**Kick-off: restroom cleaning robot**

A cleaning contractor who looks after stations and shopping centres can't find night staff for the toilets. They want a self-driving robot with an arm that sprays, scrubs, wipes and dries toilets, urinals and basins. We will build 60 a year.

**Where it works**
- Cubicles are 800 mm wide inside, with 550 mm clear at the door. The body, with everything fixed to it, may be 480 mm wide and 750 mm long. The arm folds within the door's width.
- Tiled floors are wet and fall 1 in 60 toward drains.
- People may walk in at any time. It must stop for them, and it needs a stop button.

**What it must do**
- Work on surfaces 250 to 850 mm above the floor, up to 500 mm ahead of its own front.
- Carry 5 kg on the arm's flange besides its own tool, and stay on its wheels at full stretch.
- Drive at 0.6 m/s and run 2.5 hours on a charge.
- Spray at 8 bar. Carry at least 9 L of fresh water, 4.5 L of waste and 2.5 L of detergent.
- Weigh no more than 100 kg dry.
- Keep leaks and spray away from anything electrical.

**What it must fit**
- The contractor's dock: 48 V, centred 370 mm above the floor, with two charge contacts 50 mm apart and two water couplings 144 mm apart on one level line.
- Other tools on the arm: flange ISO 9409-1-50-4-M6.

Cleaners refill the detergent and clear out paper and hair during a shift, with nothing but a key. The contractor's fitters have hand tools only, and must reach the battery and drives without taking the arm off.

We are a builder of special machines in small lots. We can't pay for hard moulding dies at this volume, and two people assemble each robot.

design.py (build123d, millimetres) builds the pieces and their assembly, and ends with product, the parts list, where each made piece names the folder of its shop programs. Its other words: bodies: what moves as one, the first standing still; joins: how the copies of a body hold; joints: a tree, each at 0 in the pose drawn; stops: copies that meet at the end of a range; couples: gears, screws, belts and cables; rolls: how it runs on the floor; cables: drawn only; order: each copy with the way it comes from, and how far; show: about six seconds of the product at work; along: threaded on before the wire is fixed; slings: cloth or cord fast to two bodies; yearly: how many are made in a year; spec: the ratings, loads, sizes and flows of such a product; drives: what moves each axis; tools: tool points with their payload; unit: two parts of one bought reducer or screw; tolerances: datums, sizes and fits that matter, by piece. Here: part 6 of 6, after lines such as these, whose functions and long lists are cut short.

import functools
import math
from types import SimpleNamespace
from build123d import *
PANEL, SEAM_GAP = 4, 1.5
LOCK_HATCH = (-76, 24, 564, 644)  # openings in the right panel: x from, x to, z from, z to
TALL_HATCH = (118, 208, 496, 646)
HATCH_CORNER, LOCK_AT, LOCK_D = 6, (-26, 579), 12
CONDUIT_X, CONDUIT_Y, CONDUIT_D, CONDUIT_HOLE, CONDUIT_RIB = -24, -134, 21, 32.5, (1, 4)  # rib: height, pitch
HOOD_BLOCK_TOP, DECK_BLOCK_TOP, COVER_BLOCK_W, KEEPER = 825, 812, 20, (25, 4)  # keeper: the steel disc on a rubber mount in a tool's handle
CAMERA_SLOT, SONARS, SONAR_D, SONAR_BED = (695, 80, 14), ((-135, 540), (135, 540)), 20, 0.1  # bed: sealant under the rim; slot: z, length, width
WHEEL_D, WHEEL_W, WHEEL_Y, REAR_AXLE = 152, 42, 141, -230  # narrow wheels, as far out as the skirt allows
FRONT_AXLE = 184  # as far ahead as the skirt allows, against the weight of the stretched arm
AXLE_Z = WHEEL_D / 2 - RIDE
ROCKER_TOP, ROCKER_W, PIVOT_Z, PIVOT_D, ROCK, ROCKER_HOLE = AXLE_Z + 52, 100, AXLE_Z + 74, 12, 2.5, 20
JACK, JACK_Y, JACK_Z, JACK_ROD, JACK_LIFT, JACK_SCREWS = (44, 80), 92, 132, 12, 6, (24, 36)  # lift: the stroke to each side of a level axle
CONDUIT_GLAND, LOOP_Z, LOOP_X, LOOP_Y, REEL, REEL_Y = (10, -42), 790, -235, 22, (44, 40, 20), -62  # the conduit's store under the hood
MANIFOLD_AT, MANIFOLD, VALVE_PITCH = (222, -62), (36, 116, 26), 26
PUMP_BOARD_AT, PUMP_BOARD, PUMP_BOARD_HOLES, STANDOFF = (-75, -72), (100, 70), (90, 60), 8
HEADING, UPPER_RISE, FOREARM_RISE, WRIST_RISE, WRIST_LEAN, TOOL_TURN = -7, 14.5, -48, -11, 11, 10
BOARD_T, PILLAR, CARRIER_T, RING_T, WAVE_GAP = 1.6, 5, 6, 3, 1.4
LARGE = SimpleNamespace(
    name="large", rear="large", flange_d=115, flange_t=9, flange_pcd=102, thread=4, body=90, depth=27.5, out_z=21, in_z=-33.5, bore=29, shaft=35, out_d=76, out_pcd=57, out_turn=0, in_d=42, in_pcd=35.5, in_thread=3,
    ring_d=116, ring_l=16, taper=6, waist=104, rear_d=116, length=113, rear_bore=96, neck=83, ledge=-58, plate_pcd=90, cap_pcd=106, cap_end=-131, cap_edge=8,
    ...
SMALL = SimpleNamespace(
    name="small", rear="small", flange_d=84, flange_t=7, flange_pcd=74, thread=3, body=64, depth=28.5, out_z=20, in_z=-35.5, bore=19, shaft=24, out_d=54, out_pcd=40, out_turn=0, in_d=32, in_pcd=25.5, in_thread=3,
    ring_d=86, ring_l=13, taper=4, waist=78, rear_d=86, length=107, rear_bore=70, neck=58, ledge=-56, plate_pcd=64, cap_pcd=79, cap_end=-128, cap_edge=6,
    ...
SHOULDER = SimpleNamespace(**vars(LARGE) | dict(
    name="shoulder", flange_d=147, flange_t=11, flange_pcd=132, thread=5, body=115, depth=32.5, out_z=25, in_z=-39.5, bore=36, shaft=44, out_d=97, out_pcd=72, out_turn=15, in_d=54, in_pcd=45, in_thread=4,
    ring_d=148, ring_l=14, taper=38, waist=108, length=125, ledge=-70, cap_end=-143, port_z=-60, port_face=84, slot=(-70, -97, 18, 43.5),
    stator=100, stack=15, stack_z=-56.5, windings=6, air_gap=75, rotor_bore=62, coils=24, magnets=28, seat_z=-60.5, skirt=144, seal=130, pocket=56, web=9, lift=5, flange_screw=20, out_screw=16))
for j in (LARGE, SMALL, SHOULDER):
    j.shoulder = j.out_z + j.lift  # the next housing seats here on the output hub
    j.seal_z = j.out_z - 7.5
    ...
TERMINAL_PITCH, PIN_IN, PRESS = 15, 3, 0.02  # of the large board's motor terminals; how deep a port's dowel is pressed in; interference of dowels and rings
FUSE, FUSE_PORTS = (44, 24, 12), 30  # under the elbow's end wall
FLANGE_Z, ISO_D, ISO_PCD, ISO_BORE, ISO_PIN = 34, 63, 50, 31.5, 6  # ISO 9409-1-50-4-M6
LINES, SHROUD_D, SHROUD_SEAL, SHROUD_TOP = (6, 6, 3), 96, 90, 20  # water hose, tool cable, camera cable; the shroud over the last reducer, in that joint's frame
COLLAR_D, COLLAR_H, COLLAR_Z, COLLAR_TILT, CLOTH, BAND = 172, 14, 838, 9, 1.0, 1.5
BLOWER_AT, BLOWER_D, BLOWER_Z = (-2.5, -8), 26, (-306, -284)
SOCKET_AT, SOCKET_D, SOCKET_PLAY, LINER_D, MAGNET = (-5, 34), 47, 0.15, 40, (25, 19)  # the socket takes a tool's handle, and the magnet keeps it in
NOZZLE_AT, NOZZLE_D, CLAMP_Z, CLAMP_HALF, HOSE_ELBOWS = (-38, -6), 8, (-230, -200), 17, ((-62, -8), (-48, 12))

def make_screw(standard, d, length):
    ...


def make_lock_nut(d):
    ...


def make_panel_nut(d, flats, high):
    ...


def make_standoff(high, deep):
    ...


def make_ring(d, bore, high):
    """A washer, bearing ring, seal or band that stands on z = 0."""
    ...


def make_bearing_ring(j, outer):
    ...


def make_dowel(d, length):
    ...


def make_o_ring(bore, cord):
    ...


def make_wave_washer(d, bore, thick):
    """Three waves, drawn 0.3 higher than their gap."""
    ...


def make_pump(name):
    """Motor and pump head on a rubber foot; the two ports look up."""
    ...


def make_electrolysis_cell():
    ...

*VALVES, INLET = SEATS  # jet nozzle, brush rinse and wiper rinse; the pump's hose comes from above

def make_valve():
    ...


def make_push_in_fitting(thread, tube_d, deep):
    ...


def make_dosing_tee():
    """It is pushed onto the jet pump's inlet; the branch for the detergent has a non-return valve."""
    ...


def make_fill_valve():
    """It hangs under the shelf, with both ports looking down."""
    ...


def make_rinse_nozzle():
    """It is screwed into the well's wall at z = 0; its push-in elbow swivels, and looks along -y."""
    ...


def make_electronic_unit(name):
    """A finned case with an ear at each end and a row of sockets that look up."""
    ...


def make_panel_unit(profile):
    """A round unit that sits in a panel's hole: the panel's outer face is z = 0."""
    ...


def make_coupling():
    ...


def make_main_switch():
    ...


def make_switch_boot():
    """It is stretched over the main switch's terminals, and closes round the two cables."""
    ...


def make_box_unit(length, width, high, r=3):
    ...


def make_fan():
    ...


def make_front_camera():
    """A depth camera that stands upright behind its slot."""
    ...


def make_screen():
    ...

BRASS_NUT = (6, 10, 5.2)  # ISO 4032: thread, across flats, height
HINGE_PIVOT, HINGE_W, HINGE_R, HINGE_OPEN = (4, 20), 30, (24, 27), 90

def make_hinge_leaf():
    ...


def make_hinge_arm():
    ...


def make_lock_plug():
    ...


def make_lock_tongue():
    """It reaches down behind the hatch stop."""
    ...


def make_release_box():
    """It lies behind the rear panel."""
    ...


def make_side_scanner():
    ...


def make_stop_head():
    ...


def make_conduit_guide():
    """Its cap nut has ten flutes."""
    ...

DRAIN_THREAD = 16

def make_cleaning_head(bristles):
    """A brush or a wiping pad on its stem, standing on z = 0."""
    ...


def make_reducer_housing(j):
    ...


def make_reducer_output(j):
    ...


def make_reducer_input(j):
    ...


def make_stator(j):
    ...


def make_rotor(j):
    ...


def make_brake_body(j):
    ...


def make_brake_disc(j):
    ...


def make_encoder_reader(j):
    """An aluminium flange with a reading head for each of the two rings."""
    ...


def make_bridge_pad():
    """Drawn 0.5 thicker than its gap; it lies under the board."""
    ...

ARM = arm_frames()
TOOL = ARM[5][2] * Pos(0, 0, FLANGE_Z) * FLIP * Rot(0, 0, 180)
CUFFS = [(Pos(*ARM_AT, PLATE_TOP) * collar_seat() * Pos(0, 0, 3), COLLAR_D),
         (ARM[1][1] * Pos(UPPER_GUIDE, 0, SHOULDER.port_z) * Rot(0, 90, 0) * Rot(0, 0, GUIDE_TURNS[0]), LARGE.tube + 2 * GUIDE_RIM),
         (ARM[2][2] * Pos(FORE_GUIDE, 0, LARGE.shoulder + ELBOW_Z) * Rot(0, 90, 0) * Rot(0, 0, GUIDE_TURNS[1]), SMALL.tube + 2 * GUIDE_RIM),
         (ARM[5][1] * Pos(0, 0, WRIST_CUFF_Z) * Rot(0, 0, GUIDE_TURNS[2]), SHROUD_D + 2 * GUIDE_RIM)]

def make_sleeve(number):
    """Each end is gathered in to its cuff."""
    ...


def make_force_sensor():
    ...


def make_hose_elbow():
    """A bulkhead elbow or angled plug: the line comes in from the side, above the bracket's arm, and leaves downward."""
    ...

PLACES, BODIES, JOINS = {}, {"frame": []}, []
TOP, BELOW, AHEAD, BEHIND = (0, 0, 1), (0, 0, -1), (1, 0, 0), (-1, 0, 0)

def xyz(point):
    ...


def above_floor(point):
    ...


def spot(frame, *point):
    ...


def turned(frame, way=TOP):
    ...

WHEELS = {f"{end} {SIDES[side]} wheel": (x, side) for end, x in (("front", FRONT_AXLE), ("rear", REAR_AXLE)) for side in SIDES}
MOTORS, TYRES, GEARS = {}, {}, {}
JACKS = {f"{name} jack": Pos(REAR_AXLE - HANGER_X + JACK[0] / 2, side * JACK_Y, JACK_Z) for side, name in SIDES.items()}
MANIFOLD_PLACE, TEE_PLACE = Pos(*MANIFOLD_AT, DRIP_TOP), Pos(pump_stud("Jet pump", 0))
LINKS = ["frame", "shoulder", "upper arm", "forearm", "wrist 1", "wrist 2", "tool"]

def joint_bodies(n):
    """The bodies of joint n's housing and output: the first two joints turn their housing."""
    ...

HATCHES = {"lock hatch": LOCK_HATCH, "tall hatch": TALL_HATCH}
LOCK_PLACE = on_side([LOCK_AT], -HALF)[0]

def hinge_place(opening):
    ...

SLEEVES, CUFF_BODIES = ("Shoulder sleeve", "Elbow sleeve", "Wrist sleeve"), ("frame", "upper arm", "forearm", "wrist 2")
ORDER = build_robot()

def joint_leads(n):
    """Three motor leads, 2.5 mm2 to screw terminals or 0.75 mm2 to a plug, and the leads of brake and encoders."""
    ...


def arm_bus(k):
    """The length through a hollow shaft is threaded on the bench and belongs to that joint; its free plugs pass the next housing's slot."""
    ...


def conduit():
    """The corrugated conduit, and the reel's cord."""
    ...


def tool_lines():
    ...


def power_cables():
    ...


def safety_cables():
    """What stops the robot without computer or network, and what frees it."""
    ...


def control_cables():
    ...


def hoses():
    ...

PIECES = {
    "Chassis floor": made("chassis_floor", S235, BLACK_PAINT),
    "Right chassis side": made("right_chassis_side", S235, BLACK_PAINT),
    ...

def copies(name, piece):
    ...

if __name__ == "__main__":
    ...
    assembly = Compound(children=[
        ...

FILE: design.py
        *copies("Jet pump", make_pump("Jet pump")),  # Jet pump
        *copies("Drain pump", make_pump("Drain pump")),  # Drain pump
        *copies("Dosing pump", make_pump("Dosing pump")),  # Dosing pump
        *copies("Electrolysis cell", make_electrolysis_cell()),  # Electrolysis cell
        *copies("Valve", make_valve()),  # Valve
        *copies("Fill valve", make_fill_valve()),  # Fill valve
        *copies("Push-in fitting", make_push_in_fitting(10, 8, 7)),  # Push-in fitting
        *copies("Drain fitting", make_push_in_fitting(DRAIN_THREAD, 12, 11)),  # Drain fitting
        *copies("Dosing tee", make_dosing_tee()),  # Dosing tee
        *copies("Rinse nozzle", make_rinse_nozzle()),  # Rinse nozzle
        *copies("Liquid sensor", make_box_unit(26, 14, 7)),  # Liquid sensor
        *copies("Screw plug", make_panel_unit([(0, 3), (14, 3), (14, 0), (10, 0), (10, -7), (0, -7)])),  # Screw plug
        *copies("Computer", make_electronic_unit("Computer")),  # Computer
        *copies("Router", make_electronic_unit("Router")),  # Router
        *copies("Converter", make_electronic_unit("Converter")),  # Converter
        *copies("Safety unit", make_electronic_unit("Safety unit")),  # Safety unit
        *copies("Brake release box", make_release_box()),  # Brake release box
        *copies("Arm controller", make_electronic_unit("Arm controller")),  # Arm controller
        *copies("Standoff", make_standoff(STANDOFF, 6)),  # Standoff
        *copies("Short standoff", make_standoff(PILLAR, 4)),  # Short standoff
        *copies("Main switch", make_main_switch()),  # Main switch
        *copies("Switch boot", make_switch_boot()),  # Switch boot
        *copies("Stop button", make_panel_unit([(0, 11), (24, 11), (27, 8), (27, 0), (22, 0), (22, -45), (0, -45)])),  # Stop button
        *copies("Stop button head", make_stop_head()),  # Stop button head
        *copies("Start button", make_panel_unit([(0, 2), (22, 2), (22, 0), (19, 0), (19, -30), (0, -30)])),  # Start button
        *copies("Conduit fitting", make_panel_unit([(CONDUIT_D + 1, 25), (30, 25), (33, 22), (33, 8), (35, 8), (35, 0), (25, 0), (25, -12), (17, -12), (17, 18), (CONDUIT_D + 1, 18)])),  # Conduit fitting
        *copies("Conduit guide", make_conduit_guide()),  # Conduit guide
        *copies("Conduit reel", make_box_unit(*REEL, 12)),  # Conduit reel
        *copies("Panel nut M10", make_panel_nut(10, 13, 3)),  # Panel nut M10
        *copies("Panel nut M12", make_panel_nut(12, 15, 3)),  # Panel nut M12
        *copies("Panel nut M16", make_panel_nut(16, 22, 5)),  # Panel nut M16
        *copies("Panel nut M19", make_panel_nut(19, 23, 3)),  # Panel nut M19
        *copies("Panel nut M22", make_panel_nut(22, 27, 4)),  # Panel nut M22
        *copies("Panel nut M25", make_panel_nut(25, 32, 6)),  # Panel nut M25
        *copies("Panel nut M32", make_panel_nut(32, 36, 6)),  # Panel nut M32
        *copies("Side scanner", make_side_scanner()),  # Side scanner
        *copies("Screen", make_screen()),  # Screen
        *copies("Fan", make_fan()),  # Fan
        *copies("Dock coupling", make_coupling()),  # Dock coupling
        *copies("Filler coupling", make_coupling()),  # Filler coupling
        *copies("Front camera", make_front_camera()),  # Front camera
        *copies("Ultrasonic sensor", make_panel_unit([(0, 1.5), (23, 1.5), (23, 0), (SONAR_D - 0.2, 0), (SONAR_D - 0.2, -20), (0, -20)])),  # Ultrasonic sensor
        *copies("Speaker", make_box_unit(76, 52, 12, 16)),  # Speaker
        *copies("Hinge leaf", make_hinge_leaf()),  # Hinge leaf
        *copies("Hinge arm", make_hinge_arm()),  # Hinge arm
        *copies("Push latch", make_box_unit(40, 16, 12)),  # Push latch
        *copies("Cam lock", make_panel_unit([(8.1, 1.5), (15, 1.5), (15, 0), (LOCK_D, 0), (LOCK_D, -PANEL - 4), (8.1, -PANEL - 4)])),  # Cam lock
        *copies("Cam lock plug", make_lock_plug()),  # Cam lock plug
        *copies("Lock tongue", make_lock_tongue()),  # Lock tongue
        *copies("Brush head", make_cleaning_head(True)),  # Brush head
        *copies("Wiper head", make_cleaning_head(False)),  # Wiper head
        *copies("Keeper", make_dowel(*KEEPER)),  # Keeper
        *copies("Large reducer", make_reducer_housing(LARGE)),  # Large reducer
        *copies("Large reducer output", make_reducer_output(LARGE)),  # Large reducer output
        *copies("Large reducer input", make_reducer_input(LARGE)),  # Large reducer input
        *copies("Large stator", make_stator(LARGE)),  # Large stator
        *copies("Large rotor", make_rotor(LARGE)),  # Large rotor
        *copies("Large brake", make_brake_body(LARGE)),  # Large brake
        *copies("Large brake disc", make_brake_disc(LARGE)),  # Large brake disc
        *copies("Large encoder reader", make_encoder_reader(LARGE)),  # Large encoder reader
        *copies("Large motor encoder ring", make_ring(LARGE.brake_seat + 9, LARGE.ring_seat - PRESS, RING_T)),  # Large motor encoder ring
        *copies("Large output encoder ring", make_ring(LARGE.hollow[0] + 12, LARGE.hollow[1] - PRESS, RING_T)),  # Large output encoder ring
        *copies("Large lip seal", make_ring(LARGE.seal + 0.3, LARGE.body - 1, 4)),  # Large lip seal
        *copies("Large bearing outer ring", make_bearing_ring(LARGE, True)),  # Large bearing outer ring
        *copies("Large bearing inner ring", make_bearing_ring(LARGE, False)),  # Large bearing inner ring
        *copies("Large tail bearing outer ring", make_ring(LARGE.tail_bearing, LARGE.hollow[2] + 3.2, 5)),  # Large tail bearing outer ring
        *copies("Large tail bearing inner ring", make_ring(LARGE.hollow[2] + 3, LARGE.hollow[2], 5)),  # Large tail bearing inner ring
        *copies("Large wave washer", make_wave_washer(*LARGE.wave)),  # Large wave washer
        *copies("Large O-ring", make_o_ring(LARGE.rear_bore - 3, 1.5)),  # Large O-ring
        *copies("Shoulder reducer", make_reducer_housing(SHOULDER)),  # Shoulder reducer
        *copies("Shoulder reducer output", make_reducer_output(SHOULDER)),  # Shoulder reducer output
        *copies("Shoulder reducer input", make_reducer_input(SHOULDER)),  # Shoulder reducer input
        *copies("Shoulder stator", make_stator(SHOULDER)),  # Shoulder stator
        *copies("Shoulder rotor", make_rotor(SHOULDER)),  # Shoulder rotor
        *copies("Shoulder lip seal", make_ring(SHOULDER.seal + 0.3, SHOULDER.body - 1, 4)),  # Shoulder lip seal
        *copies("Bridge pad", make_bridge_pad()),  # Bridge pad
        *copies("Wrist fuse", make_box_unit(*FUSE)),  # Wrist fuse
        *copies("Small reducer", make_reducer_housing(SMALL)),  # Small reducer
        *copies("Small reducer output", make_reducer_output(SMALL)),  # Small reducer output
        *copies("Small reducer input", make_reducer_input(SMALL)),  # Small reducer input
        *copies("Small stator", make_stator(SMALL)),  # Small stator
        *copies("Small rotor", make_rotor(SMALL)),  # Small rotor
        *copies("Small brake", make_brake_body(SMALL)),  # Small brake
        *copies("Small brake disc", make_brake_disc(SMALL)),  # Small brake disc
        *copies("Small encoder reader", make_encoder_reader(SMALL)),  # Small encoder reader
        *copies("Small motor encoder ring", make_ring(SMALL.brake_seat + 9, SMALL.ring_seat - PRESS, RING_T)),  # Small motor encoder ring
        *copies("Small output encoder ring", make_ring(SMALL.hollow[0] + 12, SMALL.hollow[1] - PRESS, RING_T)),  # Small output encoder ring
        *copies("Small lip seal", make_ring(SMALL.seal + 0.3, SMALL.body - 1, 4)),  # Small lip seal
        *copies("Shroud seal", make_ring(SHROUD_SEAL + 0.6, SMALL.skirt - 1, 4)),  # Shroud seal
        *copies("Small bearing outer ring", make_bearing_ring(SMALL, True)),  # Small bearing outer ring
        *copies("Small bearing inner ring", make_bearing_ring(SMALL, False)),  # Small bearing inner ring
        *copies("Small tail bearing outer ring", make_ring(SMALL.tail_bearing, SMALL.hollow[2] + 3.2, 5)),  # Small tail bearing outer ring
        *copies("Small tail bearing inner ring", make_ring(SMALL.hollow[2] + 3, SMALL.hollow[2], 5)),  # Small tail bearing inner ring
        *copies("Small wave washer", make_wave_washer(*SMALL.wave)),  # Small wave washer
        *copies("Small O-ring", make_o_ring(SMALL.rear_bore - 3, 1.5)),  # Small O-ring
        *copies("Force sensor", make_force_sensor()),  # Force sensor
        *copies("Tool plug", make_hose_elbow()),  # Tool plug
        *copies("Hose elbow", make_hose_elbow()),  # Hose elbow
        *copies("Tool camera", make_box_unit(34, 34, 20, 8.5)),  # Tool camera
        *copies("Blower", make_dowel(BLOWER_D, BLOWER_Z[1] - BLOWER_Z[0])),  # Blower
        *copies("Blower driver", make_box_unit(28, 40, 8)),  # Blower driver
        *copies("Tool magnet", make_dowel(*MAGNET)),  # Tool magnet
        *copies("Nozzle", make_panel_unit([(3, 10), (11, 10), (11, 0), (NOZZLE_D, 0), (NOZZLE_D, -44), (5, -52), (1.2, -52), (3, -44)])),  # Nozzle
        *copies("Frame cuff", make_ring(CUFFS[0][1] + 2 * BAND, CUFFS[0][1], 5)),  # Frame cuff
        *copies("Upper arm cuff", make_ring(CUFFS[1][1] + 2 * BAND, CUFFS[1][1], 5)),  # Upper arm cuff
        *copies("Forearm cuff", make_ring(CUFFS[2][1] + 2 * BAND, CUFFS[2][1], 5)),  # Forearm cuff
        *copies("Wrist 2 cuff", make_ring(CUFFS[3][1] + 2 * BAND, CUFFS[3][1], 5)),  # Wrist 2 cuff
        *copies("Shoulder sleeve", make_sleeve(0)),  # Shoulder sleeve
        *copies("Elbow sleeve", make_sleeve(1)),  # Elbow sleeve
        *copies("Wrist sleeve", make_sleeve(2)),  # Wrist sleeve
        *copies("Washer M6", make_ring(12, 6.4, 1.6)),  # Washer M6
        *copies("Washer M10", make_ring(20, 10.5, 2)),  # Washer M10
        *copies("Brass nut M6", make_panel_nut(*BRASS_NUT)),  # Brass nut M6
        *copies("Lock nut M6", make_lock_nut(6)),  # Lock nut M6
        *copies("Lock nut M10", make_lock_nut(10)),  # Lock nut M10
        *copies("Dowel 2x6", make_dowel(2, 6)),  # Dowel 2x6
        *copies("Dowel 3x8", make_dowel(3, 8)),  # Dowel 3x8
        *copies("Dowel 4x10", make_dowel(4, 10)),  # Dowel 4x10
        *copies("Dowel 6x12", make_dowel(6, 12)),  # Dowel 6x12
        *copies("Dowel 8x20", make_dowel(8, 20)),  # Dowel 8x20
        *copies("Button screw M4x6, stainless, locking patch", make_screw("ISO7380", 4, 6)),  # Button screw M4x6, stainless, locking patch
        *copies("Button screw M4x10, stainless, locking patch", make_screw("ISO7380", 4, 10)),  # Button screw M4x10, stainless, locking patch
        *copies("Button screw M4x16, stainless, locking patch", make_screw("ISO7380", 4, 16)),  # Button screw M4x16, stainless, locking patch
        *copies("Button screw M4x25, stainless, locking patch", make_screw("ISO7380", 4, 25)),  # Button screw M4x25, stainless, locking patch
        *copies("Cap screw M3x5, class 12.9, locking patch", make_screw("ISO4762", 3, 5)),  # Cap screw M3x5, class 12.9, locking patch
        *copies("Cap screw M3x10, class 12.9, locking patch", make_screw("ISO4762", 3, 10)),  # Cap screw M3x10, class 12.9, locking patch
        *copies("Cap screw M3x12, class 12.9, locking patch", make_screw("ISO4762", 3, 12)),  # Cap screw M3x12, class 12.9, locking patch
        *copies("Cap screw M3x20, class 12.9, locking patch", make_screw("ISO4762", 3, 20)),  # Cap screw M3x20, class 12.9, locking patch
        *copies("Cap screw M3x25, class 12.9, locking patch", make_screw("ISO4762", 3, 25)),  # Cap screw M3x25, class 12.9, locking patch
        *copies("Cap screw M3x30, class 12.9, locking patch", make_screw("ISO4762", 3, 30)),  # Cap screw M3x30, class 12.9, locking patch
        *copies("Cap screw M3x35, class 12.9, locking patch", make_screw("ISO4762", 3, 35)),  # Cap screw M3x35, class 12.9, locking patch
        *copies("Cap screw M4x12, class 12.9, locking patch", make_screw("ISO4762", 4, 12)),  # Cap screw M4x12, class 12.9, locking patch
        *copies("Cap screw M4x16, class 12.9, locking patch", make_screw("ISO4762", 4, 16)),  # Cap screw M4x16, class 12.9, locking patch
        *copies("Cap screw M4x25, class 12.9, locking patch", make_screw("ISO4762", 4, 25)),  # Cap screw M4x25, class 12.9, locking patch
        *copies("Cap screw M5x16, class 12.9, locking patch", make_screw("ISO4762", 5, 16)),  # Cap screw M5x16, class 12.9, locking patch
        *copies("Cap screw M5x20, class 12.9, locking patch", make_screw("ISO4762", 5, 20)),  # Cap screw M5x20, class 12.9, locking patch
        *copies("Cap screw M3x6, stainless, locking patch", make_screw("ISO4762", 3, 6)),  # Cap screw M3x6, stainless, locking patch
        *copies("Cap screw M3x8, stainless, locking patch", make_screw("ISO4762", 3, 8)),  # Cap screw M3x8, stainless, locking patch
        *copies("Cap screw M4x10, stainless, locking patch", make_screw("ISO4762", 4, 10)),  # Cap screw M4x10, stainless, locking patch
        *copies("Cap screw M4x12, stainless, locking patch", make_screw("ISO4762", 4, 12)),  # Cap screw M4x12, stainless, locking patch
        *copies("Cap screw M4x35, stainless, locking patch", make_screw("ISO4762", 4, 35)),  # Cap screw M4x35, stainless, locking patch
        *copies("Cap screw M5x10, stainless, locking patch", make_screw("ISO4762", 5, 10)),  # Cap screw M5x10, stainless, locking patch
        *copies("Cap screw M5x12, stainless, locking patch", make_screw("ISO4762", 5, 12)),  # Cap screw M5x12, stainless, locking patch
        *copies("Cap screw M5x16, stainless, locking patch", make_screw("ISO4762", 5, 16)),  # Cap screw M5x16, stainless, locking patch
        *copies("Cap screw M6x16, stainless, locking patch", make_screw("ISO4762", 6, 16)),  # Cap screw M6x16, stainless, locking patch
        *copies("Cap screw M6x20, stainless, locking patch", make_screw("ISO4762", 6, 20)),  # Cap screw M6x20, stainless, locking patch
        *copies("Cap screw M6x25, stainless, locking patch", make_screw("ISO4762", 6, 25)),  # Cap screw M6x25, stainless, locking patch
        *copies("Cap screw M6x65, stainless, locking patch", make_screw("ISO4762", 6, 65)),  # Cap screw M6x65, stainless, locking patch
        *copies("Cap screw M8x25, stainless, locking patch", make_screw("ISO4762", 8, 25)),  # Cap screw M8x25, stainless, locking patch
        *copies("Countersunk screw M4x10, stainless, locking patch", make_screw("ISO10642", 4, 10)),  # Countersunk screw M4x10, stainless, locking patch
        *copies("Countersunk screw M5x12, stainless, locking patch", make_screw("ISO10642", 5, 12)),  # Countersunk screw M5x12, stainless, locking patch
        *copies("Tapping screw 2.2x9.5, stainless", make_screw("TAPPING", 2.2, 9.5)),  # Tapping screw 2.2x9.5, stainless
        *copies("Tapping screw 2.9x9.5, stainless", make_screw("TAPPING", 2.9, 9.5)),  # Tapping screw 2.9x9.5, stainless
        *copies("Tapping screw 2.9x13, stainless", make_screw("TAPPING", 2.9, 13)),  # Tapping screw 2.9x13, stainless
        *copies("Tapping screw 2.9x16, stainless", make_screw("TAPPING", 2.9, 16)),  # Tapping screw 2.9x16, stainless
        *copies("Tapping screw 2.9x32, stainless", make_screw("TAPPING", 2.9, 32)),  # Tapping screw 2.9x32, stainless
        *copies("Tapping screw 4.2x16, stainless", make_screw("TAPPING", 4.2, 16)),  # Tapping screw 4.2x16, stainless
        *copies("Tapping screw 4.2x50, stainless", make_screw("TAPPING", 4.2, 50)),  # Tapping screw 4.2x50, stainless
        *copies("Tapping screw 4.2x65, stainless", make_screw("TAPPING", 4.2, 65)),  # Tapping screw 4.2x65, stainless
    ])


def hinge(name, on, moves, frame, way=TOP, **more):
    return {"name": name, "type": "hinge", "on": on, "moves": moves, "at": above_floor(frame.position), "axis": xyz(turned(frame, way)), **more}


def ring_seat_tolerances(d, z):
    """An encoder ring stays tight at either end of the band."""
    return {"general": "ISO 2768-mK", "features": [{"at": [d / 2, 0, z], "size": [0, 0.015], "ra": 0.8}]}


AXES = [("base", 175, HEADING), ("shoulder", 130, UPPER_RISE - 90), ("elbow", 160, FOREARM_RISE - UPPER_RISE),
        ("wrist 1", 175, FOREARM_RISE - WRIST_RISE), ("wrist 2", 175, -WRIST_LEAN), ("wrist 3", 175, TOOL_TURN)]
RATIO, ARM_SPEED, TORQUES = 100, 180, {"shoulder": (156, 290), "large": (87, 204), "small": (24, 54)}
WHEEL_SPEED = round(math.degrees(600 / (WHEEL_D / 2)))  # 0.6 m/s

product = {
    "name": "Toilet cleaning mobile manipulator",
    "yearly": 60,
    "pieces": PIECES,
    "bodies": BODIES,
    "joins": JOINS,
    "tolerances": {
        "Tool flange": {"general": "ISO 2768-mK", "datums": [[0, ISO_PCD / 2 + 4, FLANGE_Z], [ISO_BORE / 2, 0, FLANGE_Z - 2]],  # as ISO 9409-1 asks
                        "features": [{"at": [ISO_BORE / 2, 0, FLANGE_Z - 2], "size": "H7"}, {"at": [ISO_PCD / 2, 0, FLANGE_Z - 2], "d": ISO_PIN, "size": "H7", "position": 0.02}]},
        **{f"{j.name.title()} rotor shaft": ring_seat_tolerances(j.ring_seat, j.reader_z - 4 + RING_T / 2) for j in (LARGE, SHOULDER, SMALL)},
        **{f"{j.name.title()} hollow shaft": ring_seat_tolerances(j.hollow[1], j.reader_z - 7 - RING_T / 2) for j in (LARGE, SHOULDER, SMALL)},
    },
    # An arm joint's range is its own; the controller keeps the arm off the cabinet and off itself.
    "joints": [
        *(hinge(name, LINKS[n], LINKS[n + 1], ARM[n][1], BELOW if n == 0 else TOP, range=[-half - pose, half - pose]) for n, (name, half, pose) in enumerate(AXES)),
        *(hinge(f"J{n + 1} rotor", joint_bodies(n)[0], f"J{n + 1} rotor", ARM[n][1]) for n in range(6)),
        hinge("rear axle", "frame", "rear axle", Pos(REAR_AXLE, 0, PIVOT_Z), AHEAD, range=[-ROCK, ROCK], after={name: JACK_LIFT for name in JACKS}, holds_by="load"),
        *({"name": name, "type": "slide", "on": "frame", "moves": name, "at": above_floor(place.position), "axis": xyz(TOP), "range": [-JACK_LIFT, JACK_LIFT]} for name, place in JACKS.items()),  # a rocked axle asks for 4.0 each way
        *(hinge(name, "frame" if x == FRONT_AXLE else "rear axle", name, Pos(x, side * (WHEEL_Y + WHEEL_W / 2), AXLE_Z), (0, 1, 0)) for name, (x, side) in WHEELS.items()),
        hinge("lock hatch", "frame", "lock hatch", hinge_place(LOCK_HATCH) * Pos(0, *HINGE_PIVOT), BEHIND, range=[0, HINGE_OPEN], after={"lock": 90}, holds_by=["Hinge leaf-1", "Hinge arm-1"]),
        hinge("tall hatch", "frame", "tall hatch", hinge_place(TALL_HATCH) * Pos(0, *HINGE_PIVOT), BEHIND, range=[0, HINGE_OPEN], holds_by=["Hinge leaf-2", "Hinge arm-2"]),
        hinge("lock", "lock hatch", "lock", LOCK_PLACE, holds_by=["Cam lock-1", "Cam lock plug-1"]),
    ],
    # The short strokes of the stop button, the start button and the push latch stay inside those units
    "stops": [
        *({"joint": "rear axle", "at": at, "between": ["Rocking axle-1", "Axle hanger-1"]} for at in (-ROCK, ROCK)),
        *({"joint": name, "at": at, "between": MOTORS[name][::-1]} for name in JACKS for at in (-JACK_LIFT, JACK_LIFT)),
        {"joint": "lock hatch", "at": 0, "between": ["Lock hatch-1", "Hatch stop-1"]},
        {"joint": "tall hatch", "at": 0, "between": ["Tall hatch-1", "Push latch-1"]},
        *({"joint": name, "at": HINGE_OPEN, "between": [f"Hinge arm-{k}", "Right panel-1"]} for k, name in enumerate(HATCHES, 1)),
    ],
    "couples": [{"follows": f"J{n + 1} rotor", "drive": name, "ratio": RATIO if n == 1 else -RATIO, "between": GEARS[f"J{n + 1}"], "unit": True} for n, (name, _, _) in enumerate(AXES)],
    "drives": [
        *({"joint": name, "by": MOTORS[f"J{n + 1}"], "rated": TORQUES[j.name][0], "peak": TORQUES[j.name][1], "speed": ARM_SPEED, "brake": True}
          for n, ((name, _, _), (j, _, _)) in enumerate(zip(AXES, ARM))),
        *({"joint": name, "by": MOTORS[name], "rated": 9, "peak": 15, "speed": WHEEL_SPEED, "brake": True} for name in WHEELS),
        *({"joint": name, "by": MOTORS[name], "rated": 400, "peak": 400, "speed": 10} for name in JACKS),
    ],
    # With the jacks down it stands on four wheels, whose points of contact wander between y = 149 and 175; every limit is taken on the innermost line.
    #   With empty tanks and the arm stretched to the right, the centre of mass is 40 mm inside it, which is 44 N m and 1.8 J; with 5 kg it would lie on the line.
    #   The arm controller weighs the load with the force sensor and keeps those 40 mm: full reach with the robot's own tools, 5 kg to 700 mm sideways and 1000 mm ahead.
    #   Speed falls with reach: elbow and tool stay under 0.5 m/s, which is 180 deg/s close in and 29 deg/s stretched out. A swing then takes 3 N m of the 44, a ramped stop 6 N m,
    #   and brakes that fall in at once 0.15 J of the 1.8. The safety unit watches both limits on each joint's two encoders, and stops the arm before a wheel lifts; the tilt sensor only backs it up.
    "tools": [{"on": "Tool flange-1", "at": above_floor(TOOL.position), "payload_kg": 5}],  # counted on top of the tool that is drawn
    "rolls": {"along": [1, 0, 0], "wheels": [[name, TYRES[name]] for name in WHEELS]},
    "slings": [[f"{name}-1", *CUFF_BODIES[k:k + 2]] for k, name in enumerate(SLEEVES)],
    # 48 V, 40 A: battery (own protection and fuse) > main switch > safety unit, in 10 mm2. The dock's contacts reach the battery's charge port, which stays dead while water flows or the leak sensor is wet.
    #   Behind the safety unit's two contactors: arm controller (30 A) > bus from drive board to drive board, in 4 mm2 on XT60 plugs as far as the 12 A fuse in the elbow, and in 1 mm2 on XT30 plugs behind it,
    #   with a signal cable for CAN and the brake release. Each board feeds its brake, its encoders and its motor (rated and peak: shoulder 19 and 36 A, base and elbow 10 and 24 A, wrists 5.5 and 9 A),
    #   the last one the force sensor too. The controller shares the 30 A out; the motors' currents are at their low phase voltage, so holding takes little from the bus.
    #   Also behind them: the two wheel drives (15 A, CAN from the arm controller), each with cables to two gearmotors (motor, brake, encoder) and to a jack.
    #   The stop button's two contacts, the lidars' protective fields, the ultrasonic sensors, the chain of eight floor sensors and the tilt sensor go to the safety unit. Its yellow leads go to the arm controller,
    #   to both wheel drives and to the computer; each carries a two-channel stop signal and a safe CAN. The drives ramp down as soon as that signal falls, and send their speeds and angles back.
    #   After the stop button it opens both contactors 0.6 s later, which shuts the brakes and takes the enable from the 24 V; the start button resets them. After a protective field the contactors stay shut
    #   while it watches the standstill, and the robot goes on by itself 2 s after the field is clear. It picks the fields by the wheels' speed and direction: 300 mm at 0.6 m/s, 30 mm under 0.1 m/s;
    #   under 0.05 m/s the computer may ask it to mute the side that faces the dock or a fitting.
    #   The brake release box has its own cell: while a button is held, it frees the wheels' brakes or the arm's, whose boards then short the windings, so that the arm sinks slowly.
    # 24 V, 10 A from the converter: pump board > pumps, cell, valves, level senders, well and leak sensors, lights, and by the tool cable the blower and the magnet.
    # 12 V, 8 A from the converter: computer > screen, front camera, tool camera (by its coaxial cable), speaker; router > lidars, side scanners; fan.
    # Water: dock > fill valve (shut by the level sender) > fresh tank > cell > tee, where the dosing pump adds detergent through a non-return valve > jet pump > manifold,
    #   whose valves open one at a time, to the tool's nozzle or to a rinse nozzle. These spray from above the well's bath, through non-return valves, 1.2 L/min against the 3 L/min of the drain; the well's sensor shuts them.
    #   Rinse well > sieve, 1.2 mm > drain pump > waste tank > dock, whose own pump sucks it out. The fresh tank's overflow (3 L/min at most) and all that leaks > drip tray's drain (4 L/min) > floor.
    #   Cable ties, the plugs on the cables' ends and the sealant in the ports aren't drawn
    "cables": [*power_cables(), *safety_cables(), *control_cables(), *(core for k in range(3) for core in arm_bus(k)), *(lead for n in range(6) for lead in joint_leads(n)), *conduit(), *tool_lines(), *hoses()],
    "order": ORDER,

    "show": [
        {"move": {"shoulder": 60, "elbow": -80, "wrist 1": -10, **dict.fromkeys(JACKS, JACK_LIFT)}, "seconds": 1},
        {"move": {"roll": 300}, "seconds": 1},
        {"move": {"shoulder": 0, "elbow": 0, "wrist 1": 0, **dict.fromkeys(JACKS, 0)}, "seconds": 1},
        {"move": {"base": 12, "wrist 2": 10, "wrist 3": -90}, "seconds": 1},
        {"move": {"base": 4, "shoulder": 6, "elbow": -22, "wrist 1": -14, "wrist 2": 0, "wrist 3": 0}, "seconds": 1},
        {"move": {"base": -10, "shoulder": 2, "elbow": -8, "wrist 1": -6, "wrist 2": -12, "wrist 3": 90}, "seconds": 1},
        {"move": {"base": 0, "shoulder": 0, "elbow": 0, "wrist 1": 0, "wrist 2": 0, "wrist 3": 0}, "seconds": 1},
    ],
    "spec": {"grams": 100000, "volts": 48, "run_hours": 2.5, "mates": [["Tool flange-1", "PCD 50"]],
             "flows": [{"of": "water", "bar": 8, "in": above_floor(spot(MANIFOLD_PLACE, *INLET, MANIFOLD[2] + 10)), "out": above_floor(spot(MANIFOLD_PLACE, *VALVES[0], 16)), "bore": 4}]},
}
